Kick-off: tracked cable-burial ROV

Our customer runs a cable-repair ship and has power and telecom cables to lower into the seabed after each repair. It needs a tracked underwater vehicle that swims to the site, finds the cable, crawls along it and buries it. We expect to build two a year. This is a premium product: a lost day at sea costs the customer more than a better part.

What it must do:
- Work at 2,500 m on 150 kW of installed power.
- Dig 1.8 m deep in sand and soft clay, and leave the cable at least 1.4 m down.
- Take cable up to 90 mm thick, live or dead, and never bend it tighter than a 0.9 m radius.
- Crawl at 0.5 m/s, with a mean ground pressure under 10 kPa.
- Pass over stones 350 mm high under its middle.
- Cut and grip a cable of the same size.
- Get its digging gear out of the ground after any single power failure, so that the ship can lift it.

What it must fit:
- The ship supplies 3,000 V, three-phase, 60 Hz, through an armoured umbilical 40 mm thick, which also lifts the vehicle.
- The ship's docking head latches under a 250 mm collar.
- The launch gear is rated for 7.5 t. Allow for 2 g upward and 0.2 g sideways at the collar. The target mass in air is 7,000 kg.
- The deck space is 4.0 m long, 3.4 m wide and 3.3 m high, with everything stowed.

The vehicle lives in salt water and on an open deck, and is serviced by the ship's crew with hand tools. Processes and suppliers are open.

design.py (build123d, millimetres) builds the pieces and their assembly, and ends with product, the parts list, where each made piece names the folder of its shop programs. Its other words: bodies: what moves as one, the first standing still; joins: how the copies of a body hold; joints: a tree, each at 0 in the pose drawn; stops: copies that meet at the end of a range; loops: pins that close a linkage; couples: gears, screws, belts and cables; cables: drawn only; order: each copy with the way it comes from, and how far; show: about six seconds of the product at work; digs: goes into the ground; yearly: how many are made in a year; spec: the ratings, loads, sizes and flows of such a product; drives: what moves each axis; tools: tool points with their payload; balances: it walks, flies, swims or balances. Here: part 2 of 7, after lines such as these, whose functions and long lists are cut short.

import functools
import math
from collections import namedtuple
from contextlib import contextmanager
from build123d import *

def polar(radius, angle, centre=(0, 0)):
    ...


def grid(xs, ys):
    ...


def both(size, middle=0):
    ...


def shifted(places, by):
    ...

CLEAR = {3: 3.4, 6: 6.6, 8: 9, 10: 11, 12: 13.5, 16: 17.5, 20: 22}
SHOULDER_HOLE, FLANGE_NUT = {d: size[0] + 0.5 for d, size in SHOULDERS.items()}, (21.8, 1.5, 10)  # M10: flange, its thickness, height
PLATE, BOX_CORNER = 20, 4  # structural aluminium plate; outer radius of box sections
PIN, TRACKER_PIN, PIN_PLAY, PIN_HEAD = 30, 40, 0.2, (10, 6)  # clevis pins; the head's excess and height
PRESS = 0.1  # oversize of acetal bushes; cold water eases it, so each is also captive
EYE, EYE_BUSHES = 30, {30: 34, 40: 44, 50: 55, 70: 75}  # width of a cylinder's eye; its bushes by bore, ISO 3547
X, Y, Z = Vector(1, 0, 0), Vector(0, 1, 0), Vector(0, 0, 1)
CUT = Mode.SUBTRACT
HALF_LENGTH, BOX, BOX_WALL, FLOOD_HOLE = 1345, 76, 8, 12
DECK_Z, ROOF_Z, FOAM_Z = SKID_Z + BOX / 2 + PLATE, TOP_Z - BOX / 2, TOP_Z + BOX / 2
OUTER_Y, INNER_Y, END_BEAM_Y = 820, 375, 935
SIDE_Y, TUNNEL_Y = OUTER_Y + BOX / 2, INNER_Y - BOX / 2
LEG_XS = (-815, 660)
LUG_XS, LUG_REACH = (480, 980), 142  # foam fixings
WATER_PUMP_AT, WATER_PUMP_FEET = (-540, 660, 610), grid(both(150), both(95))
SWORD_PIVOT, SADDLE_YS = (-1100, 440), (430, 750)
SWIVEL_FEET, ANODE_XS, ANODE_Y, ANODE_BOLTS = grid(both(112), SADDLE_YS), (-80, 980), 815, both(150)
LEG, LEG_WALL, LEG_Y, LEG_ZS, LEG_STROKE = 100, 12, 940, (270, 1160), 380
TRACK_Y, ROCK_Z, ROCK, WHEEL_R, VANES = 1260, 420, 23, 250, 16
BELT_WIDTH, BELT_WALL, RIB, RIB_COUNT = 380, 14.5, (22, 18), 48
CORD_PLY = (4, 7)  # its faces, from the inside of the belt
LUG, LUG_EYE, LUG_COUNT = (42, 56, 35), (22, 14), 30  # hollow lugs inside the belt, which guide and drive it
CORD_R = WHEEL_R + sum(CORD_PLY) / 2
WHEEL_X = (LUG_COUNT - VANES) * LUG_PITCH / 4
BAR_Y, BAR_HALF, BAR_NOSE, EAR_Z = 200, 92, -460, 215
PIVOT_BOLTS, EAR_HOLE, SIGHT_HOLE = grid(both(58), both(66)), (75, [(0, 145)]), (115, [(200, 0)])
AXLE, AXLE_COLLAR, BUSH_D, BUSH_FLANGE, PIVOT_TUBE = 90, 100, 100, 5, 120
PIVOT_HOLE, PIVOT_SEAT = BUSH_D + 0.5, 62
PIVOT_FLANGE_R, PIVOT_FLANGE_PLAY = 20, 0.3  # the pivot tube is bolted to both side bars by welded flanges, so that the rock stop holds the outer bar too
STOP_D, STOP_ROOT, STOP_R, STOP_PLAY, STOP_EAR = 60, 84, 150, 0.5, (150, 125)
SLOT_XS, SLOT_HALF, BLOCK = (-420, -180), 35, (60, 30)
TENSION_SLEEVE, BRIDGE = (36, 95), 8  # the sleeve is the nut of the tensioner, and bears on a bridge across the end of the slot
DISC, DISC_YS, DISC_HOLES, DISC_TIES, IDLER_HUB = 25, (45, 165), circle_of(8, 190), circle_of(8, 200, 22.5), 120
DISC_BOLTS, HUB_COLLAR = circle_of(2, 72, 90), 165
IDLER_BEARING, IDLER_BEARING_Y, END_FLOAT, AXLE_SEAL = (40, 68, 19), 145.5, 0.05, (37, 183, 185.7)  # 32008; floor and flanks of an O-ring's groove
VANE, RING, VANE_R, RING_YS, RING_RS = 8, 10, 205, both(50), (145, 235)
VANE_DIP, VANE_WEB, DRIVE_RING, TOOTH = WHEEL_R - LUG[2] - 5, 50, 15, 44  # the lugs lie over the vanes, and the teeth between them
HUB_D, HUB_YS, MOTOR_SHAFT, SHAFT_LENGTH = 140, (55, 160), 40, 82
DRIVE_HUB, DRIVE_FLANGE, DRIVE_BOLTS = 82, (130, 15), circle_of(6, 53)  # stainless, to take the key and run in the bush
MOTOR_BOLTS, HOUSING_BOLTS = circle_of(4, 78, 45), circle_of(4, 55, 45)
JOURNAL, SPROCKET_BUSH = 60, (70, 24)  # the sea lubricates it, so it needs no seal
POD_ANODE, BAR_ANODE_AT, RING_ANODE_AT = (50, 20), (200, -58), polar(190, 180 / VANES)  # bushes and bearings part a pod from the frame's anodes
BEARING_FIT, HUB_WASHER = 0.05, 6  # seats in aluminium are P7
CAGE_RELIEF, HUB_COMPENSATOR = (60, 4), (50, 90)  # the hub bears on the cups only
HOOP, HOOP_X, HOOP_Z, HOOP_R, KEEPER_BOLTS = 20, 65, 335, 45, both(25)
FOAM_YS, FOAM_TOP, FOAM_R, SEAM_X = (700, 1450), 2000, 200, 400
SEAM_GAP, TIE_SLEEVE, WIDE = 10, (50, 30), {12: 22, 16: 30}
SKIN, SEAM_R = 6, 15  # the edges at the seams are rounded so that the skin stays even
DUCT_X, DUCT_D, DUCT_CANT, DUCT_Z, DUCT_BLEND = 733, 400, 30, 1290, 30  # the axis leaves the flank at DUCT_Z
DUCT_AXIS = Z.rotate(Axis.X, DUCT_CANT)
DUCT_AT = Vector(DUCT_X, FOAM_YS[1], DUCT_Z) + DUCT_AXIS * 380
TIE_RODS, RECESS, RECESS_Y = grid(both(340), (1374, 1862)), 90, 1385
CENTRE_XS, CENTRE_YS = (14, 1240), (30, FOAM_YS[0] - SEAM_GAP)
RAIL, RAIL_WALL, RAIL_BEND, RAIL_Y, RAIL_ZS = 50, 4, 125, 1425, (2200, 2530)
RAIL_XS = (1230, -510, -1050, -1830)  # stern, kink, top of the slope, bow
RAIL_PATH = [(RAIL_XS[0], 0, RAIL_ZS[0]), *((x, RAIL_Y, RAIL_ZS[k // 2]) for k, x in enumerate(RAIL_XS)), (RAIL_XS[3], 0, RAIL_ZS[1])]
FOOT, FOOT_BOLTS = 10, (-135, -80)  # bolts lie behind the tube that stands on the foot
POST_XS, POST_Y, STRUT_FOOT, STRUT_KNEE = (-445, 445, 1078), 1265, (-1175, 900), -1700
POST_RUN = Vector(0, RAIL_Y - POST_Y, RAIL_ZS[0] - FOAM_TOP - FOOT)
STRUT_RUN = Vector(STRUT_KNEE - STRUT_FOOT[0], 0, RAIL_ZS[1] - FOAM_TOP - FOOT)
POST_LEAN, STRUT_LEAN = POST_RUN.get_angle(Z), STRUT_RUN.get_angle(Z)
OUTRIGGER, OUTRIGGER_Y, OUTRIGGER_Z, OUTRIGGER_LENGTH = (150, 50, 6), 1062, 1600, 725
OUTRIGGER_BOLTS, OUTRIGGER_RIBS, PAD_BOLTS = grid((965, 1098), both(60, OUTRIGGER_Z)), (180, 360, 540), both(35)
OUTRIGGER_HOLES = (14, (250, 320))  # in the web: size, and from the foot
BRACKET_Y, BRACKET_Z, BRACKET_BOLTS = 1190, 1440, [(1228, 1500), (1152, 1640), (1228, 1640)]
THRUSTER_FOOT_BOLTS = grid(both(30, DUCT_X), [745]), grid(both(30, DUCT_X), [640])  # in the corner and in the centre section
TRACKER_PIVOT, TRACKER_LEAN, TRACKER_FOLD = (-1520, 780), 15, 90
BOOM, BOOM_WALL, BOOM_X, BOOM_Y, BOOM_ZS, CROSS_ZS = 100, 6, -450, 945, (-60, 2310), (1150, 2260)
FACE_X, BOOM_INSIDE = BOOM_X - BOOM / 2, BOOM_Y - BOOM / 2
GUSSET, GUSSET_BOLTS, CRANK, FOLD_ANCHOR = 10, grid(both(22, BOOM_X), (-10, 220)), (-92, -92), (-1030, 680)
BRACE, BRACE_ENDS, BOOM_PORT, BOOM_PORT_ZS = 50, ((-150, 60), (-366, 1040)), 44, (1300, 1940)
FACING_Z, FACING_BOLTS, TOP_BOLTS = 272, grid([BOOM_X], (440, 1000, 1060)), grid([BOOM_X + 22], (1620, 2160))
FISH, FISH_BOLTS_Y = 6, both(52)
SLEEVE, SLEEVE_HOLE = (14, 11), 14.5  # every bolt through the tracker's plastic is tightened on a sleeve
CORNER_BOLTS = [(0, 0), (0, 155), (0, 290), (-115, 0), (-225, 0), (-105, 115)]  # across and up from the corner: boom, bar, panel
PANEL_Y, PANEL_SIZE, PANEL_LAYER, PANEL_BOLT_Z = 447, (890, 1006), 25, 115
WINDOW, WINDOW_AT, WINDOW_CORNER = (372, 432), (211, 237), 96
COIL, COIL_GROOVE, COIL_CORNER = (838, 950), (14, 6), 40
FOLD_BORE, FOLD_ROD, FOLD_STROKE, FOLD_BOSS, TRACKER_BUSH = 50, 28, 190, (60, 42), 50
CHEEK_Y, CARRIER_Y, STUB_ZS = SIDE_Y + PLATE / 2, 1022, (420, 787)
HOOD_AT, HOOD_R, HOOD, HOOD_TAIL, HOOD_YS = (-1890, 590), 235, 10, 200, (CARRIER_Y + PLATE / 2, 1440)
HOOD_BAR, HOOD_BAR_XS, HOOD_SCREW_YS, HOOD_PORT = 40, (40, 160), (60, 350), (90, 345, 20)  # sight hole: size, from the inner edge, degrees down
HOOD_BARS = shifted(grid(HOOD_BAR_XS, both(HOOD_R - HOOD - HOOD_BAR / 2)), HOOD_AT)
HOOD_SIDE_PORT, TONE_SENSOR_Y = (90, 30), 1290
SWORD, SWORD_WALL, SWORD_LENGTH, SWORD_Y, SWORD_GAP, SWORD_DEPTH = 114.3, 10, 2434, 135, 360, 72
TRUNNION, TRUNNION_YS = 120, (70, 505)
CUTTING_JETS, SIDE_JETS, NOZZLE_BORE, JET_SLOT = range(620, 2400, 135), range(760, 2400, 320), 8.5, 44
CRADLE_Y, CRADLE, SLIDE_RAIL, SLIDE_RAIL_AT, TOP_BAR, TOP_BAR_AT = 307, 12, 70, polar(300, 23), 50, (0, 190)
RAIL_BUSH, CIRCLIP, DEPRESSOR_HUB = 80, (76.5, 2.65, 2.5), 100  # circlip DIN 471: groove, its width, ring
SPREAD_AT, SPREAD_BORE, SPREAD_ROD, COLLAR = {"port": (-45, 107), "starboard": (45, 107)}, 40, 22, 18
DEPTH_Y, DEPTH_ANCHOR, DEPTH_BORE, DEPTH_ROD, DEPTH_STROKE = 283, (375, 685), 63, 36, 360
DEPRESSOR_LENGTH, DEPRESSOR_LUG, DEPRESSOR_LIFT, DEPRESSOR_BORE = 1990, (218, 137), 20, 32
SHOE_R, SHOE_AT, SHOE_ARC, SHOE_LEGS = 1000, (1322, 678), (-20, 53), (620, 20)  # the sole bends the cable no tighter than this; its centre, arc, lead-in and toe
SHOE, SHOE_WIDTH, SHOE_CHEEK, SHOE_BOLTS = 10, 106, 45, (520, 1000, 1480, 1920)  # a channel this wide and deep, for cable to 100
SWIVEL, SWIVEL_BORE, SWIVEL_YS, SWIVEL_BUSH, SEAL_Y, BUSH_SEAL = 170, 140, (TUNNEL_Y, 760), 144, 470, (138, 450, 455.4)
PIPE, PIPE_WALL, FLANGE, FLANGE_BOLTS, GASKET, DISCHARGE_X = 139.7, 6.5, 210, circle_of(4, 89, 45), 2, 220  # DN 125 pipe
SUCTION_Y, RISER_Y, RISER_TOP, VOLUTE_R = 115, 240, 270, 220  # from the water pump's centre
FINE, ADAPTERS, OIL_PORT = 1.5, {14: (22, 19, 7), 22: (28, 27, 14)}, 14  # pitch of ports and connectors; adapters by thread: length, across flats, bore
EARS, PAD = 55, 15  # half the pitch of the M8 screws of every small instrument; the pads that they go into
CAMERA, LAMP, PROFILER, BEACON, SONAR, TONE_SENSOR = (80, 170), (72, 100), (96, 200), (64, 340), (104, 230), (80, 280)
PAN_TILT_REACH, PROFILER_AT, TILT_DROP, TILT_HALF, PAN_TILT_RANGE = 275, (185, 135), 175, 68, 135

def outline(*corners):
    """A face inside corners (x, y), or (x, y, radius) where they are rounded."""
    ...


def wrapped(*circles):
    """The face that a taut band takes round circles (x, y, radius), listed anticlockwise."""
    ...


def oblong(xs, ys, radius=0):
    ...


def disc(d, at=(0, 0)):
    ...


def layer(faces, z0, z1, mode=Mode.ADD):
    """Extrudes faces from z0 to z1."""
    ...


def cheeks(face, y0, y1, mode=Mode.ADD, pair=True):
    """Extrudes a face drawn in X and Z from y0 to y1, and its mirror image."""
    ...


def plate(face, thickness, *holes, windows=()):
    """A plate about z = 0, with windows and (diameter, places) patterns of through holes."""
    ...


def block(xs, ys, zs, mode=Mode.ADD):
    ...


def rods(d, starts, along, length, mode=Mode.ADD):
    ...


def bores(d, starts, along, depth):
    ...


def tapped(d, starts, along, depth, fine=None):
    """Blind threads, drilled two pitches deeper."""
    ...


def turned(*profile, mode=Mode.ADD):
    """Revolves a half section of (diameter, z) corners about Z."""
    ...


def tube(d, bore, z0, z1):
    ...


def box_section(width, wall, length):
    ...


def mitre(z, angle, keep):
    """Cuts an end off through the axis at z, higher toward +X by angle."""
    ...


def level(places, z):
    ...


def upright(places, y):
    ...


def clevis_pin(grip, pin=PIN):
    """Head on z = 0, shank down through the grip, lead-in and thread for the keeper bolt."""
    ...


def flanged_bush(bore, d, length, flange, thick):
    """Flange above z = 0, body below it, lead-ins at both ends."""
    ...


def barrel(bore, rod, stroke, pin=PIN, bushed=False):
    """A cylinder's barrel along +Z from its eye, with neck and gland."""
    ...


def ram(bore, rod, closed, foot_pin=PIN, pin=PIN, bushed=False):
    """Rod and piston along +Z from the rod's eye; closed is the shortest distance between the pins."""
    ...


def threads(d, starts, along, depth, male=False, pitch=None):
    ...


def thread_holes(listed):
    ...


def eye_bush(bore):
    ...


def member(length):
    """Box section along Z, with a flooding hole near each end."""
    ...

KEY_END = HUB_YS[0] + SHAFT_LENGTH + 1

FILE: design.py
def make_drive_hub():
    with BuildPart() as hub:
        (y0, y1), (flange, thick), spigot, neck, nose = HUB_YS, DRIVE_FLANGE, DRIVE_HUB - 0.05, SPROCKET_BUSH[0], BAR_Y + PLATE + 6
        turned((MOTOR_SHAFT + 2, y0), (spigot - 2, y0), (spigot, y0 + 1), (spigot, y1), (flange, y1), (flange, y1 + thick), (neck, y1 + thick), (neck, BAR_Y - 1), (JOURNAL, BAR_Y - 1),
               (JOURNAL, nose - 1), (JOURNAL - 2, nose), (48, nose), (48, KEY_END), (MOTOR_SHAFT, KEY_END), (MOTOR_SHAFT, y0 + 1))
        block((0, 23.3), both(6), (y0, KEY_END), CUT)  # keyway DIN 6885
        bores(CLEAR[10], level(DRIVE_BOLTS, y1), Z, thick)
    return hub.part


def make_pod_anode():
    with BuildPart() as anode:
        d, high = POD_ANODE
        turned((CLEAR[8], 0), (d, 0), (d - 6, high, 4), (CLEAR[8], high))
    return anode.part


def make_hub_washer():
    with BuildPart() as washer:
        plate(disc(47), HUB_WASHER, (CLEAR[12], [(0, 0)]))
    return washer.part


def make_sprocket_vane():
    """X is the radius: a haunched cross bar that carries the belt and dips under its lugs, on two spokes."""
    with BuildPart() as vane:
        end, hub, (y0, y1) = BELT_WIDTH / 2 - 5 - RING, HUB_D / 2, HUB_YS
        gap, dip, root = LUG[1] / 2 + 5, VANE_DIP, VANE_DIP - VANE_WEB
        plate(outline((WHEEL_R, -end), (WHEEL_R, -gap), (dip, -gap + 3, 3), (dip, gap - 3, 3), (WHEEL_R, gap), (WHEEL_R, end), (VANE_R, end), (hub, y1 - 30), (hub, y0 + 5),
                      (root, y0 + 5), (root, RING_YS[0] - RING / 2), (VANE_R, -end)), VANE,
              windows=[outline((hub + 22, y0 + 27, 5), (root + 15, y0 + 27, 5), (VANE_R, end - 22, 5), (hub + 22, y1 - 48, 5))])
    return vane.part


def make_sprocket_rim():
    with BuildPart() as rim:
        plate(disc(2 * WHEEL_R), RING, (2 * WHEEL_R - 32, [(0, 0)]))
    return rim.part


def make_drive_ring():
    with BuildPart() as ring:
        tooth, slot = oblong((VANE_DIP - 20, WHEEL_R), both(TOOTH / 2), 12), oblong((VANE_DIP - VANE_WEB, WHEEL_R), both(VANE / 2 + 0.15))
        plate([disc(2 * VANE_DIP), *(Rot(0, 0, 360 * (k + 0.5) / VANES) * tooth for k in range(VANES))], DRIVE_RING, (2 * (VANE_DIP - VANE_WEB - 15), [(0, 0)]),
              windows=[Rot(0, 0, 360 * k / VANES) * slot for k in range(VANES)])
    return ring.part


def make_guide_ring():
    with BuildPart() as ring:
        plate(disc(2 * RING_RS[1]), RING, (2 * RING_RS[0], [(0, 0)]), (8, [RING_ANODE_AT]),
              windows=[Rot(0, 0, 360 * k / VANES) * oblong((VANE_DIP - VANE_WEB, WHEEL_R), both(VANE / 2 + 0.15)) for k in range(VANES)])
    return ring.part


def make_bearing_housing():
    with BuildPart() as housing:
        seat, lip = SPROCKET_BUSH[0], SPROCKET_BUSH[1] - PLATE
        turned((seat + 2, -PLATE), (95, -PLATE), (95, 0), (128, 0), (128, 8), (JOURNAL + 3, 8), (JOURNAL + 3, lip), (seat, lip), (seat, 1 - PLATE))
        bores(CLEAR[8], level(HOUSING_BOLTS, 0), Z, 8)
    return housing.part


def make_sprocket_bush():
    with BuildPart() as bush:
        d, length, bore = SPROCKET_BUSH[0] + PRESS, SPROCKET_BUSH[1], JOURNAL + 0.4
        turned((bore + 1, 0), (d, 0), (d, length - 0.5), (d - 1, length), (bore, length), (bore, 0.5))
    return bush.part


def make_pivot_flange():
    with BuildPart() as flange:
        xs, zs = (both(size + PIVOT_FLANGE_R) for size in max(PIVOT_BOLTS))
        plate(oblong(xs, zs, PIVOT_FLANGE_R), PLATE, (PIVOT_TUBE + PIVOT_FLANGE_PLAY, [(0, 0)]), (12, PIVOT_BOLTS))
    return flange.part


def make_pivot_tube():
    with BuildPart() as pivot:
        half = [(BUSH_D - 4, BAR_Y - PIVOT_SEAT), (BUSH_D, BAR_Y - PIVOT_SEAT), (BUSH_D, BAR_Y - 1), (BUSH_D + 2, BAR_Y), (PIVOT_TUBE, BAR_Y)]
        turned(*half, *((d, -y) for d, y in reversed(half)))
    return pivot.part


def make_pivot_bush():
    with BuildPart() as bush:
        flanged_bush(AXLE + 0.4, BUSH_D + PRESS, 80, BUSH_D + 16, BUSH_FLANGE)
    return bush.part


def make_rock_stop():
    """Along +Z from the leg's face; its spigot lies in the leg's wall."""
    with BuildPart() as stop:
        tip, spigot = TRACK_Y - BAR_Y - LEG_Y - LEG / 2, STOP_D - 0.2
        step = tip - PLATE - BUSH_FLANGE
        turned((0, -LEG_WALL), (spigot - 2, -LEG_WALL), (spigot, 1 - LEG_WALL), (spigot, 0), (STOP_ROOT, 0), (STOP_ROOT, step - 12), (STOP_D, step), (STOP_D, tip - 1), (STOP_D - 2, tip), (0, tip))
    return stop.part


def make_idler_disc():
    with BuildPart() as wheel:
        plate(disc(2 * WHEEL_R), DISC, (IDLER_HUB - 9.6, [(0, 0)]), (75, DISC_HOLES), (SHOULDER_HOLE[10], DISC_TIES))
    return wheel.part


def make_guide_disc():
    with BuildPart() as wheel:
        plate(disc(2 * WHEEL_R), DISC, (IDLER_HUB + 0.4, [(0, 0)]), (75, DISC_HOLES), (22.5, DISC_TIES), (SHOULDER_HOLE[10], DISC_BOLTS))
    return wheel.part


def make_idler_hub():
    """Full of oil, which the compensator in its collar keeps at the sea's pressure; the plug opposite lets the air out."""
    with BuildPart() as hub:
        end, collar, seat = DISC_YS[1] + DISC / 2, DISC_YS[0] - DISC / 2, IDLER_BEARING[1] - BEARING_FIT
        relief, floor = CAGE_RELIEF[0], IDLER_BEARING_Y - CAGE_RELIEF[1]
        half = [(50, floor), (relief, floor), (relief, IDLER_BEARING_Y), (seat, IDLER_BEARING_Y), (seat, end - 1), (seat + 2, end), (IDLER_HUB - 12, end), (IDLER_HUB - 10, end - 1), (IDLER_HUB - 10, end - DISC),
                (IDLER_HUB, end - DISC), (IDLER_HUB, collar), (HUB_COLLAR, collar)]
        turned(*half, *((d, -y) for d, y in reversed(half)))
        bores(10, level(DISC_BOLTS, -collar), Z, 2 * collar)
        for out in (X, -X):
            tapped(OIL_PORT, [out * HUB_COLLAR / 2], -out, 12, FINE)
            bores(9, [(0, 0, 0)], out, HUB_COLLAR / 2)
    return hub.part


def make_hub_compensator():
    with BuildPart() as compensator:
        d, length = HUB_COMPENSATOR
        turned((6, -9), (OIL_PORT, -9), (OIL_PORT, 3), (d, 3), (d, length, 4), (0, length), (0, 12), (6, 12))
    return compensator.part


def make_disc_tie():
    with BuildPart() as tie:
        half = DISC_YS[1] - DISC / 2
        rods(22, [(0, 0, -half)], Z, 2 * half)
        for way in (1, -1):
            tapped(10, [(0, 0, way * half)], Z * -way, 23)
    return tie.part


def make_idler_bearing_cone():
    with BuildPart() as cone:
        bore, _, width = IDLER_BEARING
        turned((bore, 0), (55, 0), (62, width), (bore, width))
    return cone.part


def make_idler_bearing_cup():
    with BuildPart() as cup:
        _, d, width = IDLER_BEARING
        turned((55.1, 0), (d, 0), (d, width), (62.1, width))
    return cup.part


def make_idler_seal():
    with BuildPart() as seal:
        d = IDLER_BEARING[1]
        turned((d - 4, 0), (d, 0), (d, 8), (52, 8), (50, 3), (54, 3), (55, 6), (d - 4, 6))
    return seal.part


def make_idler_axle():
    with BuildPart() as axle:
        end, d = BAR_Y + BLOCK[1] - 1, IDLER_BEARING[0]
        floor, y0, y1 = AXLE_SEAL
        half = [(0, end), (28, end), (29.9, end - 1), (29.9, BAR_Y), (d - 2, BAR_Y), (d, BAR_Y - 1), (d, y1), (floor, y1), (floor, y0), (d, y0)]
        turned(*half, *((d, -y) for d, y in reversed(half)))
        for way in (1, -1):
            tapped(12, [(0, 0, way * end)], Z * -way, 24)
    return axle.part


def make_seal_sleeve():
    """Faced at assembly to leave the bearings their end float; the bolt clamps the block to the axle's shoulder only."""
    with BuildPart() as sleeve:
        y0, y1, bore = IDLER_BEARING_Y + IDLER_BEARING[2], BAR_Y - END_FLOAT, IDLER_BEARING[0] + 0.1
        turned((bore, y0), (48, y0), (50, y0 + 2), (50, BAR_Y - 8), (86, BAR_Y - 8), (86, y1), (bore, y1))
    return sleeve.part


def o_ring(bore, cord):
    Torus((bore + cord) / 2, cord / 2)


def make_axle_seal():
    with BuildPart() as ring:
        o_ring(AXLE_SEAL[0], 2)
    return ring.part


TENSION_SEAT, SLEEVE_THREAD = (BLOCK[0] / 2 + 20, 0, BLOCK[1] / 2), 35


def make_tension_block():
    with BuildPart() as slider:
        block((-BLOCK[0] / 2, TENSION_SEAT[0]), both(SLOT_HALF), (0, BLOCK[1]))
        bores(30, [(0, 0, 0)], Z, BLOCK[1])
        tapped(16, [TENSION_SEAT], -X, 24)
    return slider.part


def make_tension_sleeve():
    """Turned with a pin spanner, and locked by a thin nut."""
    with BuildPart() as sleeve:
        d, length = TENSION_SLEEVE
        turned((16, 0), (d - 2, 0), (d, 1), (d, length - 1), (d - 2, length), (CLEAR[16], length), (CLEAR[16], SLEEVE_THREAD + 0.45), (16, SLEEVE_THREAD))
        bores(8, [(-d, 0, length - 20)], X, 2 * d)
    return sleeve.part


def make_tension_bridge():
    with BuildPart() as bridge:
        plate(oblong(both(SLOT_HALF - 2), both(BLOCK[1] / 2), 2), BRIDGE, (CLEAR[16], [(0, 0)]))
    return bridge.part


def belt_stations(count, radius):
    """Places round the belt at that radius, evenly spaced along its cord: X along it, Y outward."""
    arc, places = math.pi * CORD_R, []
    for k in range(count):
        half, run = divmod(k * (4 * WHEEL_X + 2 * arc) / count, 2 * WHEEL_X + arc)
        place = Pos(WHEEL_X, 0) * Rot(0, 0, -180 * run / arc) if run < arc else Pos(WHEEL_X + arc - run, 0) * Rot(0, 0, 180)
        places.append(Rot(0, 0, 180 * half) * place * Pos(0, radius))
    return places


def make_belt_cord():
    with BuildPart() as ply:
        with BuildSketch():
            SlotCenterToCenter(2 * WHEEL_X, 2 * (WHEEL_R + CORD_PLY[1]))
            SlotCenterToCenter(2 * WHEEL_X, 2 * (WHEEL_R + CORD_PLY[0]), mode=CUT)
        extrude(amount=BELT_WIDTH / 2, both=True)
        block(both(WHEEL_X - 45), both(2 * WHEEL_R), both(10), CUT)  # gaps that let the rubber through
    return ply.part


def make_belt():
    """Vulcanised round the cord ply, which holds the pitch of the lugs."""
    ply = make_belt_cord()
    with BuildPart() as belt:
        with BuildSketch():
            SlotCenterToCenter(2 * WHEEL_X, 2 * (WHEEL_R + BELT_WALL))
            with Locations(*belt_stations(RIB_COUNT, WHEEL_R + BELT_WALL - 2)):
                Trapezoid(RIB[0], RIB[1] + 2, 82, align=(Align.CENTER, Align.MIN))
            SlotCenterToCenter(2 * WHEEL_X, 2 * WHEEL_R, mode=CUT)
        extrude(amount=BELT_WIDTH / 2, both=True)
        with BuildSketch():
            with Locations(*belt_stations(LUG_COUNT, WHEEL_R + 2)):
                Trapezoid(LUG[0], LUG[2] + 2, 75, rotation=180, align=(Align.CENTER, Align.MIN))
            with Locations(*belt_stations(LUG_COUNT, WHEEL_R - 8)):
                Trapezoid(*LUG_EYE, 75, rotation=180, align=(Align.CENTER, Align.MIN), mode=CUT)
        extrude(amount=LUG[1] / 2, both=True)
        add(ply, mode=CUT)
    return belt.part


HOOP_PATH = [(0, -BAR_Y - PLATE / 2, 0), (0, -BAR_Y - PLATE / 2, HOOP_Z - EAR_Z - 8), (0, BAR_Y + PLATE / 2, HOOP_Z - EAR_Z - 8), (0, BAR_Y + PLATE / 2, 0)]


def bent_tube(path, radius, d, wall):
    with BuildLine() as centre:
        FilletPolyline(*path, radius=radius)
    start = Plane(path[0], z_dir=Vector(path[1]) - Vector(path[0]))
    sweep(start * Face(Wire.make_circle(d / 2), [Wire.make_circle(d / 2 - wall)]), centre.wire())


def make_keeper_hoop():
    with BuildPart() as hoop:
        bent_tube(HOOP_PATH, HOOP_R, HOOP, 3)
    return hoop.part


def make_keeper_strip():
    with BuildPart() as strip:
        plate(oblong(both(HOOP_X + 20), both(14), 5), 8, (CLEAR[8], grid(KEEPER_BOLTS, [0])), (8.5, grid(both(HOOP_X), [0])))
    return strip.part


# ---- Buoyancy

def foam_block(xs, ys, inset, full, ease=0):
    """A block with the large radius on the edges that full() picks, and a small one on the others."""
    with BuildPart() as foam:
        block(*((lo + inset, hi - inset) for lo, hi in (xs, ys, (FOAM_Z, FOAM_TOP))))
        fillet([e for e in foam.edges() if full(e.center())], FOAM_R - inset)
        cut = [f for f in foam.faces().filter_by(GeomType.PLANE) if len(f.edges().filter_by(GeomType.CIRCLE)) or f.center().Y < ys[0] + inset + 1]
        fillet(list({e for f in cut for e in f.edges()}), SEAM_R - inset + ease)
    return foam.part


@functools.cache
def corner_body(inset, ease=0):
    """The aft starboard section, with its thruster duct; ease rounds the corners further, which the resin does not fill."""
    solid = foam_block((SEAM_X + SEAM_GAP, HALF_LENGTH), FOAM_YS, inset, lambda p: p.X > SEAM_X + SEAM_GAP + 20 and p.Y > FOAM_YS[0] + 20, ease)
    with BuildPart() as foam:
        add(solid)
        bores(DUCT_D + 2 * inset, [DUCT_AT - DUCT_AXIS * 1000], DUCT_AXIS, 2000)
        duct = max(foam.faces().filter_by(GeomType.CYLINDER), key=lambda f: f.area)
        fillet([e for e in duct.edges() if e.geom_type != GeomType.LINE], DUCT_BLEND - inset + ease)
    return foam.part


@functools.cache
def flank_body(inset):
    return foam_block(both(SEAM_X), FOAM_YS, inset, lambda p: p.Y > FOAM_YS[1] - 20 and abs(p.X) < 1)


@functools.cache
def centre_body(inset):
    """About its own middle plane, y = 0."""
    with BuildPart() as foam:
        block(*((lo + inset, hi - inset) for lo, hi in (CENTRE_XS, both((CENTRE_YS[1] - CENTRE_YS[0]) / 2), (FOAM_Z, FOAM_TOP))))
        fillet(foam.edges().filter_by(Axis.Y).group_by(Axis.X)[-1].sort_by(Axis.Z)[-1], FOAM_R - inset)
        fillet([e for e in foam.edges() if not (e.geom_type == GeomType.LINE and abs(e.center().Y) < 1 and e.center().X > CENTRE_XS[1] / 2 and e.center().Z > FOAM_Z + 20)], 25 - inset)
    return foam.part


# Threaded inserts, pressed flush into the skin before the core is poured round them: thread, places on the skin, way in
CORNER_INSERTS = [(16, level(grid(LUG_XS, [SIDE_Y + LUG_REACH]), FOAM_Z), Z),
                  (12, level([(x, POST_Y + y) for x, y in grid(POST_XS[1:], FOOT_BOLTS)] + [(x - STRUT_FOOT[0], STRUT_FOOT[1]) for x in FOOT_BOLTS] + THRUSTER_FOOT_BOLTS[0], FOAM_TOP), -Z),
                  (12, [(HALF_LENGTH, y, z) for y, z in OUTRIGGER_BOLTS + BRACKET_BOLTS], -X)]
CENTRE_Y = sum(CENTRE_YS) / 2
CENTRE_INSERTS = [(16, level(grid(LUG_XS, both(OUTER_Y - BOX / 2 - LUG_REACH - CENTRE_Y)), FOAM_Z), Z),
                  (12, [(x, way * (y - CENTRE_Y), FOAM_TOP) for x, y in THRUSTER_FOOT_BOLTS[1] for way in (1, -1)], -Z),
                  *((16, upright(TIE_RODS[2:], way * (CENTRE_YS[1] - CENTRE_Y)), Y * -way) for way in (1, -1))]
INSERT, INSERT_WAIST, INSERT_THREAD, POUR_HOLE = (30, 100), (22, 55, 88), 40, 50  # the resin keys into the waist
DUCT_PLACE = Plane(DUCT_AT, X, DUCT_AXIS).location.inverse()  # a corner section is moulded along its duct


def corner_place(shape, hand):
    moved = DUCT_PLACE * shape
    return moved if hand > 0 else moved.mirror(Plane.XZ)


def foam_insert():
    """Along +Z from the skin's outer face."""
    d, length, (waist, z0, z1) = INSERT[0] + PRESS, INSERT[1], INSERT_WAIST
    turned((0, 0), (d, 0), (d, z0), (waist, z0), (waist, z1), (d, z1), (d, length - 1), (d - 2, length), (0, length))


def make_foam_insert():
    with BuildPart() as insert:
        foam_insert()
        tapped(12, [(0, 0, 0)], Z, INSERT_THREAD)
    return insert.part


def make_large_foam_insert():
    with BuildPart() as insert:
        foam_insert()
        tapped(16, [(0, 0, 0)], Z, INSERT_THREAD)
    return insert.part


def skin(shape, inserts, pour, way):
    with BuildPart() as shell:
        add(shape(0))
        add(shape(SKIN), mode=CUT)
        for _, points, along in inserts:
            bores(INSERT[0], points, along, SKIN + 1)
        bores(POUR_HOLE, [pour], way, SKIN + 1)
    return shell.part


def core(solid, inserts):
    with BuildPart() as insert:
        foam_insert()
    with BuildPart() as foam:
        add(solid)
        with Locations(*(Plane(at, z_dir=along).location for _, points, along in inserts for at in points)):
            add(insert.part, mode=CUT)
    return foam.part


def corner_piece(shape, hand):
    with BuildPart() as piece:
        add(corner_place(shape.solid(), hand))
    return Part([piece.part.solid().transform_shape(Matrix())])

# The skin is first filled with macrospheres, so that little resin cures between them. It is filled and cured clamped in its mould, which keeps its faces flat
# In the flank the tie sleeves stop the inner holes, and four waxed plugs stop the outer ones, centre the sleeves and leave the recesses
SYNTACTIC, EPOXY = "syntactic casting resin with macrospheres, for 2,500 m", "epoxy resin with hollow glass spheres"
CORNER_POUR = (HALF_LENGTH - 300, FOAM_YS[0], 1500)


def make_right_corner_skin():
    return corner_piece(skin(corner_body, CORNER_INSERTS, CORNER_POUR, Y), 1)


def make_left_corner_skin():
    return corner_piece(skin(corner_body, CORNER_INSERTS, CORNER_POUR, Y), -1)


def make_right_corner_core():
    return corner_piece(core(corner_body(SKIN, ease=4), CORNER_INSERTS), 1)


def make_left_corner_core():
    return corner_piece(core(corner_body(SKIN, ease=4), CORNER_INSERTS), -1)


def make_flank_skin():
    with BuildPart() as shell:
        add(skin(flank_body, [], (0, FOAM_YS[0], 1600), Y))
        bores(RECESS, upright(TIE_RODS, RECESS_Y), Y, FOAM_YS[1] - RECESS_Y)
        bores(TIE_SLEEVE[0], upright(TIE_RODS, FOAM_YS[0]), Y, SKIN + 1)
    return shell.part


def make_flank_core():
    with BuildPart() as foam:
        add(flank_body(SKIN))
        bores(RECESS, upright(TIE_RODS, RECESS_Y), Y, FOAM_YS[1] - RECESS_Y)
        bores(TIE_SLEEVE[0], upright(TIE_RODS, FOAM_YS[0]), Y, RECESS_Y - FOAM_YS[0])
    return foam.part


def make_tie_sleeve():
    """Potted in the flank; its inner end is trimmed to bridge the seam, so that the tie rod is tightened on it."""
    with BuildPart() as sleeve:
        tube(*TIE_SLEEVE, 0, RECESS_Y - CENTRE_YS[1])
    return sleeve.part


def make_centre_skin():
    return skin(centre_body, CENTRE_INSERTS, (CENTRE_XS[0], 0, 1600), X)


def make_centre_core():
    return core(centre_body(SKIN), CENTRE_INSERTS)


# ---- Guard rail

PORT_RAIL_PATH = [(x, -y, z) for x, y, z in RAIL_PATH]
RAIL_FINISH = "#cfc6bc paint"


def half_rail(path):
    """With flooding holes across both ends, or the sea would crush it."""
    bent_tube(path, RAIL_BEND, RAIL, RAIL_WALL)
    bores(8, [(x, path[1][1] / 4, z - RAIL) for x, _, z in (path[0], path[-1])], Z, 2 * RAIL)


def make_starboard_rail():
    with BuildPart() as rail:
        half_rail(RAIL_PATH)
    return rail.part


def make_port_rail():
    with BuildPart() as rail:
        half_rail(PORT_RAIL_PATH)
    return rail.part


def coped_tube(length, angle):
    """Mitred at z = 0, and notched with a hole saw at the other end for the rail, which runs along Y."""
    tube(RAIL, RAIL - 2 * RAIL_WALL, -RAIL, length - 8)
    mitre(0, angle, Keep.TOP)
    bores(RAIL, [(0, -RAIL, length)], Y, 2 * RAIL)


def make_rail_post():
    with BuildPart() as post:
        coped_tube(POST_RUN.length, POST_LEAN)
    return post.part


KNEE = (90 - STRUT_LEAN) / 2


def make_rail_strut():
    with BuildPart() as strut:
        tube(RAIL, RAIL - 2 * RAIL_WALL, -RAIL, STRUT_RUN.length + RAIL)
        mitre(0, STRUT_LEAN, Keep.TOP)
        mitre(STRUT_RUN.length, -KNEE, Keep.BOTTOM)
    return strut.part


def make_rail_stub():
    with BuildPart() as stub:
        coped_tube(STRUT_KNEE - RAIL_XS[3], KNEE)
    return stub.part


def make_rail_foot():
    with BuildPart() as foot:
        plate(oblong((FOOT_BOLTS[0] - 26, 44), both(34), 12), FOOT, (WIDE[12], grid(FOOT_BOLTS, [0])), (20, [(0, 0)]))
    return foot.part


# ---- Outriggers and sensor brackets

OUTRIGGER_FINISH = "#a9a4a2 paint"


def make_outrigger():
    with BuildPart() as beam:
        high, wide, wall = OUTRIGGER
        block(both(high / 2), (0, wide), (0, OUTRIGGER_LENGTH))
        block(both(high / 2 - wall), (wall, wide), (0, OUTRIGGER_LENGTH), CUT)
        bores(CLEAR[10], upright(grid(PAD_BOLTS, [OUTRIGGER_LENGTH - 30]), 0), Y, wall)
        bores(OUTRIGGER_HOLES[0], upright(grid([0], OUTRIGGER_HOLES[1]), 0), Y, wall)
    return beam.part


def make_outrigger_rib():
    with BuildPart() as rib:
        high, wide, wall = OUTRIGGER
        plate(oblong(both(high / 2 - wall), (wall, wide)), wall)
    return rib.part


def make_outrigger_foot():
    with BuildPart() as foot:
        plate(oblong((940, 1120), both(90, OUTRIGGER_Z), 15), FOOT, (CLEAR[12], OUTRIGGER_BOLTS))
    return foot.part


def make_outrigger_pad():
    with BuildPart() as pad:
        high, wide, wall = OUTRIGGER
        block(both(high / 2 - wall - 1), (wall, wide + 2), (-60, 50))
        tapped(10, upright(grid(PAD_BOLTS, [-30]), wall), Y, 28)
    return pad.part


def make_bracket_foot():
    with BuildPart() as foot:
        plate(oblong(both(60, BRACKET_Y), (BRACKET_Z, 1670), 10), FOOT, (CLEAR[12], BRACKET_BOLTS))
    return foot.part


def make_bracket_web():
    with BuildPart() as web:
        plate(outline((0, 12), (330, 12), (330, 70, 10), (0, 190)), FOOT, (60, [(100, 80)]))
    return web.part


def make_bracket_shelf():
    with BuildPart() as shelf:
        plate(outline((0, -60), (345, -72, 15), (345, 60, 15), (230, 218, 15), (130, 218, 15), (0, 60)), 12,
              (8, grid([PAN_TILT_REACH], both(EARS)) + grid([PROFILER_AT[0]], both(ears(PROFILER), PROFILER_AT[1]))))
    return shelf.part


# ---- Cable tracker

def make_tracker_cheek():
    with BuildPart() as cheek:
        (x, z), (ax, az), front, back = TRACKER_PIVOT, FOLD_ANCHOR, -HALF_LENGTH, BOX - HALF_LENGTH
        low, high = STUB_ZS[0] - BOX / 2 - 8, STUB_ZS[1] + BOX / 2 + 8
        plate(outline((x - 45, z - 45, 40), (front - 8, z - 45, 10), (front - 8, low), (back + 8, low), (back + 8, az - 40, 10), (ax + 40, az - 40, 35), (ax + 40, az + 40, 35), (back + 8, high, 20), (x - 45, high, 40)),
              PLATE, (TRACKER_PIN, [TRACKER_PIVOT, FOLD_ANCHOR]))
    return cheek.part


def make_hood_stub():
    with BuildPart() as stub:
        member(CARRIER_Y - CHEEK_Y - PLATE)
    return stub.part


def make_hood_carrier():
    with BuildPart() as carrier:
        (x, z), (ax, az), back = HOOD_AT, FOLD_ANCHOR, BOX + 8 - HALF_LENGTH
        plate(outline((x, z - HOOD_R, 5), (back, z - HOOD_R, 20), (back, az - 40, 10), (ax + 40, az - 40, 35), (ax + 40, az + 40, 35), (back, z + HOOD_R, 20), (x, z + HOOD_R, 5)),
              PLATE, (TRACKER_PIN, [TRACKER_PIVOT, FOLD_ANCHOR]))
    return carrier.part


BOSS_LENGTHS = (BOOM_Y - EYE / 2 - 0.5 - CHEEK_Y - PLATE / 2, (BOOM - EYE - 1) / 2)


def make_anchor_boss():
    with BuildPart() as boss:
        tube(*FOLD_BOSS, 0, BOSS_LENGTHS[0])
    return boss.part


def make_crank_boss():
    with BuildPart() as boss:
        tube(*FOLD_BOSS, 0, BOSS_LENGTHS[1])
    return boss.part


def make_hood_bar():
    with BuildPart() as bar:
        length = HOOD_YS[1] - HOOD_YS[0]
        block(both(HOOD_BAR / 2), both(HOOD_BAR / 2), (0, length))
        tapped(10, [(0, 0, length)], -Z, 23)
        tapped(10, [(HOOD_BAR / 2, 0, y) for y in HOOD_SCREW_YS], -X, 23)
    return bar.part


def make_tone_sensor_plate():
    with BuildPart() as mount:
        plate(oblong(both(75), both(HOOD_R - HOOD - 2), 5), 12, (8, grid(both(EARS), [0])))
    return mount.part


def hood_shell(port_y):
    """Hot rolled from a strip; Y runs across it."""
    width = HOOD_YS[1] - HOOD_YS[0]
    cheeks(outline((HOOD_TAIL, HOOD_R), (-HOOD_R, HOOD_R, HOOD_R), (-HOOD_R, -HOOD_R, HOOD_R), (HOOD_TAIL, -HOOD_R), (HOOD_TAIL, HOOD - HOOD_R), (HOOD - HOOD_R, HOOD - HOOD_R, HOOD_R - HOOD),
                   (HOOD - HOOD_R, HOOD_R - HOOD, HOOD_R - HOOD), (HOOD_TAIL, HOOD_R - HOOD)), *both(width / 2), pair=False)
    for way in (1, -1):
        bores(SHOULDER_HOLE[10], [(HOOD_BAR_XS[1], port_y * (y - width / 2), way * HOOD_R) for y in HOOD_SCREW_YS], Z * -way, HOOD)
    out = (-X).rotate(Axis.Y, -HOOD_PORT[2])
    bores(HOOD_PORT[0], [out * (HOOD_R - 20) + Y * port_y * (HOOD_PORT[1] - width / 2)], out, 30)


def make_port_hood():
    with BuildPart() as hood:
        hood_shell(-1)
    return hood.part


def make_starboard_hood():
    with BuildPart() as hood:
        hood_shell(1)
    return hood.part


def make_hood_side():
    with BuildPart() as cover:
        x, z = HOOD_AT
        plate(outline((x, z - HOOD_R), (x + 400, z - HOOD_R, 90), (x + 400, z + HOOD_R, 90), (x, z + HOOD_R)), HOOD, (SHOULDER_HOLE[10], HOOD_BARS), (HOOD_PORT[0], shifted([HOOD_SIDE_PORT], HOOD_AT)))
    return cover.part


def corner_bolts(bar_z, way):
    return [(BOOM_Y + y, bar_z + way * z) for y, z in CORNER_BOLTS]


def fish_bolts(bar_z, way):
    return grid([PANEL_Y + y for y in FISH_BOLTS_Y], (bar_z, bar_z + way * PANEL_BOLT_Z))


FACE_BOLTS = [at for z, way in zip(CROSS_ZS, (1, -1)) for at in corner_bolts(z, way) + fish_bolts(z, way)]
PANEL_Z = sum(CROSS_ZS) / 2
GRP_FINISH = "#cfc9bb plastic"


def make_boom():
    with BuildPart() as boom:
        box_section(BOOM, BOOM_WALL, BOOM_ZS[1] - BOOM_ZS[0])
        bores(SLEEVE_HOLE, [(-BOOM, 0, z - BOOM_ZS[0]) for y, z in FACE_BOLTS if y == BOOM_Y], X, 2 * BOOM)
        bores(SLEEVE_HOLE, [(x - BOOM_X, -BOOM, z - BOOM_ZS[0]) for x, z in GUSSET_BOLTS + FACING_BOLTS + TOP_BOLTS], Y, 2 * BOOM)
        bores(BOOM_PORT, upright(grid([0], [z - BOOM_ZS[0] for z in BOOM_PORT_ZS]), -BOOM), Y, 2 * BOOM)
        bores(50, [(-BOOM, 0, 420)], X, BOOM)
    return boom.part


def make_cross_bar():
    with BuildPart() as bar:
        box_section(BOOM, BOOM_WALL, 2 * BOOM_INSIDE)
        bores(SLEEVE_HOLE, [(-BOOM, 0, at) for y, z in FACE_BOLTS if z == CROSS_ZS[0] and y < BOOM_INSIDE for at in both(y, BOOM_INSIDE)], X, 2 * BOOM)
    return bar.part


BRACE_RUN = Vector(BRACE_ENDS[1][0] - BRACE_ENDS[0][0], 0, BRACE_ENDS[1][1] - BRACE_ENDS[0][1])


def make_brace():
    with BuildPart() as brace:
        box_section(BRACE, 5, BRACE_RUN.length + 60)
        bores(SLEEVE_HOLE, upright(grid([0], (30, 30 + BRACE_RUN.length)), -BRACE), Y, 2 * BRACE)
    return brace.part


def make_boom_gusset():
    with BuildPart() as gusset:
        plate(wrapped((FACE_X + 12, BOOM_ZS[0] + 12, 12), (*CRANK, 40), (0, 0, 60), (BOOM_X + 40, 258, 12), (FACE_X + 12, 258, 12)),
              GUSSET, (TRACKER_BUSH, [(0, 0)]), (TRACKER_PIN, [CRANK]), (CLEAR[10], GUSSET_BOLTS + [BRACE_ENDS[0]]))
    return gusset.part


def make_inner_facing():
    """From the gusset to the lower cross bar, with an ear for the brace."""
    with BuildPart() as facing:
        (x, z), back, top = BRACE_ENDS[1], FACE_X + BOOM, CROSS_ZS[0] - BOOM / 2 - 2
        plate(outline((FACE_X, FACING_Z), (back, FACING_Z), (back, z - 110, 20), (x + 28, z - 25, 20), (x + 28, top, 20), (FACE_X, top)), GUSSET, (SLEEVE_HOLE, FACING_BOLTS + [BRACE_ENDS[1]]))
    return facing.part


def make_outer_facing():
    with BuildPart() as facing:
        plate(oblong(both(BOOM / 2, BOOM_X), (FACING_Z, BOOM_ZS[1])), GUSSET, (SLEEVE_HOLE, FACING_BOLTS + TOP_BOLTS), (BOOM_PORT, grid([BOOM_X], BOOM_PORT_ZS)))
    return facing.part


def make_short_sleeve():
    with BuildPart() as sleeve:
        tube(*SLEEVE, 0, BRACE)
    return sleeve.part


def make_brace_sleeve():
    with BuildPart() as sleeve:
        tube(*SLEEVE, 0, BRACE + GUSSET)
    return sleeve.part


def make_boom_sleeve():
    with BuildPart() as sleeve:
        tube(*SLEEVE, 0, BOOM)
    return sleeve.part


def make_facing_sleeve():
    with BuildPart() as sleeve:
        tube(*SLEEVE, 0, BOOM + GUSSET)
    return sleeve.part


def make_long_sleeve():
    with BuildPart() as sleeve:
        tube(*SLEEVE, 0, BOOM + 2 * GUSSET)
    return sleeve.part


def make_tracker_bush():
    with BuildPart() as bush:
        flanged_bush(TRACKER_PIN + 0.1, TRACKER_BUSH + PRESS, GUSSET, 70, 6.5)
    return bush.part


def make_corner_plate():
    with BuildPart() as corner:
        half = BOOM / 2
        plate(outline((half, -half, 5), (half, 325, 5), (-half + 10, 325, 10), (-260, 45, 10), (-260, -half, 5)), FISH, (CLEAR[10], CORNER_BOLTS))
    return corner.part


def make_fish_plate():
    with BuildPart() as fish:
        plate(oblong(both(92), (-BOOM / 2, PANEL_BOLT_Z + 35), 6), FISH, (CLEAR[10], grid(FISH_BOLTS_Y, (0, PANEL_BOLT_Z))))
    return fish.part


def coil_track(width):
    return oblong(both((COIL[0] + width) / 2), both((COIL[1] + width) / 2), COIL_CORNER + width / 2) - oblong(both((COIL[0] - width) / 2), both((COIL[1] - width) / 2), COIL_CORNER - width / 2)


def make_coil_panel():
    """Half a coil housing; two lie groove to groove."""
    with BuildPart() as panel:
        (w, h), c = (size / 2 for size in WINDOW), WINDOW_CORNER
        window = outline(*((x * sx, y * sy, 30) for sx, sy, pair in ((1, 1, 1), (-1, 1, -1), (-1, -1, 1), (1, -1, -1)) for x, y in ((w, h - c), (w - c, h))[::pair]))
        bolts = {(way * (y - PANEL_Y), z - PANEL_Z) for y, z in FACE_BOLTS if y < BOOM_INSIDE and z not in CROSS_ZS for way in (1, -1)}
        plate(oblong(both(PANEL_SIZE[0] / 2), both(PANEL_SIZE[1] / 2), 15), PANEL_LAYER, (SLEEVE_HOLE, sorted(bolts)), (11, grid(both(WINDOW_AT[0]), both(COIL[1] / 2))), windows=[Pos(*at) * window for at in grid(*map(both, WINDOW_AT))])
        layer(coil_track(COIL_GROOVE[0]).face(), PANEL_LAYER / 2 - COIL_GROOVE[1], PANEL_LAYER / 2, CUT)
    return panel.part


def make_search_coil():
    with BuildPart() as coil:
        layer(coil_track(COIL_GROOVE[0] - 0.4).face(), *both(COIL_GROOVE[1]))
    return coil.part


def make_tracker_pin():
    with BuildPart() as pin:
        clevis_pin(CARRIER_Y - CHEEK_Y + PLATE, TRACKER_PIN)
    return pin.part


def make_crank_pin():
    with BuildPart() as pin:
        clevis_pin(BOOM + 2 * GUSSET, TRACKER_PIN)
    return pin.part


def make_fold_eye_bush():
    with BuildPart() as bush:
        eye_bush(TRACKER_PIN)
    return bush.part


FOLD_NAME = "hydraulic cylinder 50/28 x 190, 207 bar, with stroke transducer, counterbalance valves, a pilot-opened bypass and reliefs set to 20 kN"


def make_fold_cylinder_barrel():
    with BuildPart() as cylinder:
        barrel(FOLD_BORE, FOLD_ROD, FOLD_STROKE, TRACKER_PIN, bushed=True)
    return cylinder.part


def make_fold_cylinder_rod():
    with BuildPart() as rod:
        ram(FOLD_BORE, FOLD_ROD, 395, TRACKER_PIN, TRACKER_PIN, bushed=True)
    return rod.part


# ---- Jet swords

def sword_pipe(hand):
    """Along +Z from the pivot, notched for the trunnion; cutting jets toward -X, side jets toward the other sword."""
    tube(SWORD, SWORD - 2 * SWORD_WALL, 20, SWORD_LENGTH)
    bores(TRUNNION, [(0, -SWORD, 0)], Y, 2 * SWORD)
    bores(20, [(-SWORD / 2, 0, z) for z in CUTTING_JETS], X, 12)
    bores(20, [(0, hand * SWORD / 2, z) for z in SIDE_JETS], Y * -hand, 12)


def jet_threads(hand):
    return threads(20, [(-SWORD / 2, 0, z) for z in CUTTING_JETS], X, SWORD_WALL, pitch=1.5) + threads(20, [(0, hand * SWORD / 2, z) for z in SIDE_JETS], Y * -hand, SWORD_WALL, pitch=1.5)


def make_port_sword():
    with BuildPart() as sword:
        sword_pipe(-1)
    return sword.part


def make_starboard_sword():
    with BuildPart() as sword:
        sword_pipe(1)
    return sword.part


def make_trunnion():
    with BuildPart() as trunnion:
        (y0, y1), bore = TRUNNION_YS, TRUNNION - 16
        turned((bore, y0), (TRUNNION, y0), (TRUNNION, y1 - 6), (TRUNNION - 4, y1), (bore, y1))
        bores(90, [(0, 0, SWORD_Y)], X, TRUNNION)
    return trunnion.part


def make_sword_cap():
    with BuildPart() as cap:
        plate(disc(112), SWORD_WALL)
    return cap.part


def sword_head(own, other):
    top, (x, z) = SWORD / 2, SLIDE_RAIL_AT
    plate(outline((-85, top + 8, 4), (-25, top + 8), (-25, TRUNNION / 2), (25, TRUNNION / 2), (70, top), (x + 90, top), (x + 60, z + 64, 50), (x - 60, z + 64, 40), (70, 152, 40), (-85, 152, 30)),
          PLATE, (RAIL_BUSH, [SLIDE_RAIL_AT]), (CLEAR[12], [own]), (SPREAD_BORE + 16, [other]))


def make_port_sword_head():
    with BuildPart() as head:
        sword_head(SPREAD_AT["port"], SPREAD_AT["starboard"])
    return head.part


def make_starboard_sword_head():
    with BuildPart() as head:
        sword_head(SPREAD_AT["starboard"], SPREAD_AT["port"])
    return head.part


def make_nozzle():
    with BuildPart() as nozzle:
        with BuildSketch():
            RegularPolygon(12, 6, major_radius=False)
        extrude(amount=7)
        turned((0, -10), (18, -10), (20, -9), (20, -2), (17.5, -2), (17.5, 0), (0, 0))
        bores(NOZZLE_BORE, [(0, 0, -10)], Z, 17)
    return nozzle.part


def make_rail_bush():
    with BuildPart() as bush:
        bore, d, (floor, width, _), end = SLIDE_RAIL + 0.4, RAIL_BUSH + PRESS, CIRCLIP, -PLATE - 8
        turned((bore, end), (d - 1, end), (d, end + 0.5), (d, -PLATE - width), (floor, -PLATE - width), (floor, -PLATE), (d, -PLATE), (d, 0), (92, 0), (92, 6), (bore + 1, 6), (bore, 5.5))
    return bush.part


def make_circlip():
    with BuildPart() as clip:
        tube(CIRCLIP[0] + 13, CIRCLIP[0], 0, CIRCLIP[2])
        block((0, RAIL_BUSH), both(3), (0, CIRCLIP[2]), CUT)
    return clip.part


def make_slide_rail():
    with BuildPart() as rail:
        rods(SLIDE_RAIL, [(0, 0, -CRADLE_Y)], Z, 2 * CRADLE_Y)
        for way in (1, -1):
            tapped(20, [(0, 0, way * CRADLE_Y)], Z * -way, 36)
    return rail.part


def make_cradle_bar():
    with BuildPart() as bar:
        rods(TOP_BAR, [(0, 0, -CRADLE_Y)], Z, 2 * CRADLE_Y)
        for way in (1, -1):
            tapped(16, [(0, 0, way * CRADLE_Y)], Z * -way, 26)
    return bar.part


def make_cradle_cheek():
    with BuildPart() as cheek:
        plate(wrapped((0, 0, 100), (*SLIDE_RAIL_AT, 50), (*TOP_BAR_AT, 40)), CRADLE, (SWIVEL_BUSH + 0.5, [(0, 0)]), (CLEAR[20], [SLIDE_RAIL_AT]), (CLEAR[16], [TOP_BAR_AT]), (CLEAR[12], SPREAD_AT.values()))
    return cheek.part


def collar(bore):
    tube(bore + 26, bore + 0.1, 0, COLLAR)
    bores(8, [(0, 0, COLLAR / 2)], X, bore)


def make_rail_collar():
    with BuildPart() as ring:
        collar(SLIDE_RAIL)
    return ring.part


def make_bar_collar():
    with BuildPart() as ring:
        collar(TOP_BAR)
    return ring.part


def make_rail_eye_bush():
    with BuildPart() as bush:
        eye_bush(SLIDE_RAIL)
    return bush.part


def make_bar_eye_bush():
    with BuildPart() as bush:
        eye_bush(TOP_BAR)
    return bush.part


SPREAD_LENGTH = CRADLE_Y + SWORD_Y - PLATE / 2
SPREAD_NAME = "hydraulic cylinder 40/22 x 120, 207 bar, with stroke transducer, lock valves and reliefs set to 20 kN"


def make_spread_cylinder_barrel():
    with BuildPart() as cylinder:
        d = SPREAD_BORE
        turned((0, 0), (d + 10, 0), (d + 10, 200), (SPREAD_ROD + 0.1, 200), (SPREAD_ROD + 0.1, 178), (d + 0.1, 178), (d + 0.1, 35), (0, 35))
        bores(12, [(0, 0, 0)], Z, 22)
    return cylinder.part


def make_spread_cylinder_rod():
    with BuildPart() as rod:
        turned((0, 35.5), (SPREAD_BORE, 35.5), (SPREAD_BORE, 58), (SPREAD_ROD, 58), (SPREAD_ROD, SPREAD_LENGTH), (0, SPREAD_LENGTH))
        bores(12, [(0, 0, SPREAD_LENGTH)], -Z, 22)
    return rod.part


DEPTH_NAME = "hydraulic cylinder 63/36 x 360, 207 bar, with stroke transducer, counterbalance valves, a pilot-opened bypass and reliefs set to 26 kN"  # the swords yield to a boulder


def make_depth_cylinder_barrel():
    with BuildPart() as cylinder:
        barrel(DEPTH_BORE, DEPTH_ROD, DEPTH_STROKE, bushed=True)
    return cylinder.part


def make_depth_cylinder_rod():
    with BuildPart() as rod:
        ram(DEPTH_BORE, DEPTH_ROD, math.dist(DEPTH_ANCHOR, SLIDE_RAIL_AT) - 3, pin=SLIDE_RAIL, bushed=True)
    return rod.part


def make_depth_lug():
    with BuildPart() as lug:
        x0, top = LEG_XS[0] - BOX / 2 - SWORD_PIVOT[0] - DEPTH_ANCHOR[0], ROOF_Z - SWORD_PIVOT[1] - DEPTH_ANCHOR[1]
        plate(outline((x0, top), (x0, top - 20), (-14, -33, 26), (33, -33, 30), (33, 20, 20), (x0 + BOX, top + 60), (x0 + BOX, top)), PLATE, (PIN, [(0, 0)]))
    return lug.part


DEPRESSOR_TIP = (SLIDE_RAIL_AT[0] + DEPRESSOR_LUG[0], SLIDE_RAIL_AT[1] + DEPRESSOR_LUG[1])
DEPRESSOR_NAME = "hydraulic cylinder 32/20 x 60, 207 bar, with stroke transducer and reliefs set to 9 kN"


def make_depressor_cylinder_barrel():
    with BuildPart() as cylinder:
        barrel(DEPRESSOR_BORE, 20, 60, TOP_BAR, bushed=True)
    return cylinder.part


def make_depressor_cylinder_rod():
    with BuildPart() as rod:
        ram(DEPRESSOR_BORE, 20, math.dist(TOP_BAR_AT, DEPRESSOR_TIP) - 55, TOP_BAR, bushed=True)
    return rod.part


DEPRESSOR_START = 35


def make_depressor():
    """Along +Z, X up; notched for its hub."""
    with BuildPart() as beam:
        box_section(BOX, BOX_WALL, DEPRESSOR_LENGTH - DEPRESSOR_START)
        bores(DEPRESSOR_HUB, [(0, -BOX, -DEPRESSOR_START)], Y, 2 * BOX)
        bores(SLEEVE_HOLE, [(0, -BOX, z - DEPRESSOR_START) for z in SHOE_BOLTS], Y, 2 * BOX)
    return beam.part


def make_depressor_hub():
    with BuildPart() as hub:
        half = [(RAIL_BUSH - 4, BOX / 2 - 30), (RAIL_BUSH, BOX / 2 - 30), (RAIL_BUSH, BOX / 2 - 1), (RAIL_BUSH + 2, BOX / 2), (DEPRESSOR_HUB, BOX / 2)]
        turned(*half, *((d, -y) for d, y in reversed(half)))
    return hub.part


def make_depressor_lug():
    with BuildPart() as lug:
        x, z = DEPRESSOR_LUG
        plate(outline((x - 110, BOX / 2), (x + 130, BOX / 2), (x + 27, z + 34, 28), (x - 30, z + 34, 24)), 15, (PIN, [DEPRESSOR_LUG]))
    return lug.part


def make_depressor_pin():
    with BuildPart() as pin:
        clevis_pin(EYE + 31)
    return pin.part


SHOE_SWEEP, SHOE_PACKING, SHOE_GRIP = SHOE_ARC[1] - SHOE_ARC[0], (SHOE_WIDTH - BOX) / 2, SHOE_WIDTH + 2 * SHOE


def sole_line(radius):
    """Start, rounded knee and end of a line along the sole, about the centre of its arc and with the lead-in level."""
    reach = radius * math.tan(math.radians(SHOE_SWEEP / 2))
    return [(-SHOE_LEGS[0], -radius, 0), (reach, -radius, radius), (*polar(reach + SHOE_LEGS[1], SHOE_SWEEP, (reach, -radius)), 0)]


def on_depressor(corners):
    return [(*tuple(Vector(x, z).rotate(Axis.Z, SHOE_ARC[0]) + SHOE_AT)[:2], radius) for x, z, radius in corners]


def make_depressor_shoe():
    """Hot rolled from a strip. The controller lifts the depressor as the swords go down, so that the cable leaves the sole on its arc."""
    with BuildPart() as shoe:
        cheeks(outline(*sole_line(SHOE_R), *reversed(sole_line(SHOE_R - SHOE))), *both(SHOE_WIDTH / 2), pair=False)
    return shoe.part


def make_shoe_side():
    with BuildPart() as packing:
        plate(oblong((SHOE_BOLTS[0] - 50, SHOE_BOLTS[-1] + 50), both(BOX / 2 - 4), 10), SHOE_PACKING, (SLEEVE_HOLE, grid(SHOE_BOLTS, [0])))
    return packing.part


def jet_slot(x):
    """The way that the side jet at x takes across a cheek while the depressor lifts, and on to the cheek's edge."""
    jet = Vector(x, 0) - SLIDE_RAIL_AT
    with BuildSketch(mode=Mode.PRIVATE) as slot:
        SlotArc(Edge.make_three_point_arc(*(jet.rotate(Axis.Z, -share * DEPRESSOR_LIFT) for share in (0, 0.6, 1.2))), JET_SLOT)
    return slot.face()


def make_shoe_cheek():
    """Keeps the cable under the sole; each side jet but the last passes through a slot of its own at every lift."""
    slots = [jet_slot(x) for x in SIDE_JETS[:-1]]
    with BuildPart() as cheek:
        edge = on_depressor(sole_line(SHOE_R + SHOE_CHEEK))
        plate(outline(*edge, on_depressor(sole_line(SHOE_R - SHOE))[-1], (DEPRESSOR_LENGTH, BOX / 2, 50), (edge[0][0] - 20, BOX / 2, 20)), SHOE, (SLEEVE_HOLE, grid(SHOE_BOLTS, [0])), windows=slots)
    return cheek.part


def make_shoe_sleeve():
    with BuildPart() as sleeve:
        tube(*SLEEVE, 0, SHOE_GRIP)
    return sleeve.part


# ---- Water swivels, pumps and pipes

def make_swivel_body():
    with BuildPart() as swivel:
        y0, y1 = SWIVEL_YS
        turned((SWIVEL_BUSH + 2, y0), (SWIVEL, y0), (SWIVEL, y1), (SWIVEL_BORE, y1), (SWIVEL_BORE, y0 + 147), (SWIVEL_BUSH, y0 + 147), (SWIVEL_BUSH, y0 + 1))
        bores(90, [(0, 0, WATER_PUMP_AT[1])], X, SWIVEL)
    return swivel.part


def make_swivel_cap():
    with BuildPart() as cap:
        plate(disc(SWIVEL - 8), 12)
    return cap.part


def make_swivel_saddle():
    with BuildPart() as saddle:
        low = DECK_Z + PLATE - SWORD_PIVOT[1]
        plate(outline((-92, low), (92, low), (92, -30), (-92, -30)), PLATE, (SWIVEL + 0.2, [(0, 0)]))
    return saddle.part


def make_swivel_base():
    with BuildPart() as base:
        plate(oblong(both(142), (SADDLE_YS[0] - 45, SADDLE_YS[1] + 28), 15), PLATE, (CLEAR[16], SWIVEL_FEET))
    return base.part


def make_swivel_branch():
    with BuildPart() as branch:
        tube(PIPE, PIPE - 2 * PIPE_WALL, 50, DISCHARGE_X - PLATE)
        bores(SWIVEL, [(0, -PIPE, 0)], Y, 2 * PIPE)
    return branch.part


def make_pipe_flange():
    with BuildPart() as flange:
        plate(disc(FLANGE), PLATE, (PIPE - 2 * PIPE_WALL, [(0, 0)]), (CLEAR[12], FLANGE_BOLTS))
    return flange.part


def make_pipe_gasket():
    with BuildPart() as gasket:
        plate(disc(FLANGE), GASKET + 0.5, (PIPE - 2 * PIPE_WALL, [(0, 0)]), (CLEAR[12], FLANGE_BOLTS))
    return gasket.part


def make_swivel_bush():
    """The trunnion turns and slides in it; the cradle turns on its nose."""
    with BuildPart() as bush:
        y0, bore, end = SWIVEL_YS[0], TRUNNION + 0.4, SWIVEL_YS[0] + 145
        floor, near, far = BUSH_SEAL
        turned((bore + 2, CRADLE_Y), (SWIVEL_BUSH - 2, CRADLE_Y), (SWIVEL_BUSH, CRADLE_Y + 1), (SWIVEL_BUSH, CRADLE_Y + CRADLE + 0.3), (SWIVEL, CRADLE_Y + CRADLE + 0.3), (SWIVEL, y0), (SWIVEL_BUSH + PRESS, y0),
               (SWIVEL_BUSH + PRESS, near), (floor, near), (floor, far), (SWIVEL_BUSH + PRESS, far), (SWIVEL_BUSH + PRESS, end - 1), (SWIVEL_BUSH - 2, end), (bore, end), (bore, SEAL_Y + 3), (TRUNNION + 8.4, SEAL_Y + 3), (TRUNNION + 8.4, SEAL_Y - 3), (bore, SEAL_Y - 3), (bore, CRADLE_Y + 1))
    return bush.part


def make_swivel_bush_seal():
    with BuildPart() as ring:
        o_ring(BUSH_SEAL[0], 4)
    return ring.part


def make_swivel_seal():
    with BuildPart() as ring:
        o_ring(119, 5)
    return ring.part


PUMP_NAME = "single-stage jetting pump, 2,650 L/min at 8.6 bar, with 63 cm3 hydraulic motor and its pilot-operated priority flow valve"
PUMP_DROP, PUMP_REACH = WATER_PUMP_AT[2] - SWORD_PIVOT[1], WATER_PUMP_AT[0] - SWORD_PIVOT[0] - DISCHARGE_X - GASKET

def water_pump(hand):
    """Axes as on the vehicle: suction outboard, motor inboard, discharge forward from the bottom of the volute."""
    out, floor, bore = Y * hand, DECK_Z - WATER_PUMP_AT[2], PIPE - 2 * PIPE_WALL
    for d, y0, y1 in ((2 * VOLUTE_R, -72, 72), (2 * VOLUTE_R + 30, 40, 60), (160, 72, SUCTION_Y), (FLANGE, SUCTION_Y - 24, SUCTION_Y), (190, -130, -72), (140, -240, -130)):
        rods(d, [out * y0], out, y1 - y0)
    rods(PIPE, [(0, 0, -PUMP_DROP)], -X, PUMP_REACH)
    rods(FLANGE, [(-PUMP_REACH, 0, -PUMP_DROP)], X, 24)
    block(both(175), both(118), (floor, floor + PLATE))
    block(both(110), both(50), (floor, -VOLUTE_R + 40))
    bores(2 * VOLUTE_R - 50, [out * -45], out, 90)
    bores(bore, [(0, 0, 0)], out, SUCTION_Y)
    bores(bore - 40, [(0, 0, -PUMP_DROP)], -X, PUMP_REACH)
    bores(45.1, [(0, 0, 0)], -out, 225)
    bores(CLEAR[16], level(WATER_PUMP_FEET, floor), Z, PLATE)
    thread_holes(pump_threads(hand))


def pump_threads(hand):
    return threads(12, upright(FLANGE_BOLTS, hand * SUCTION_Y), Y * -hand, 24) + threads(12, [(-PUMP_REACH, y, z - PUMP_DROP) for y, z in FLANGE_BOLTS], X, 24)
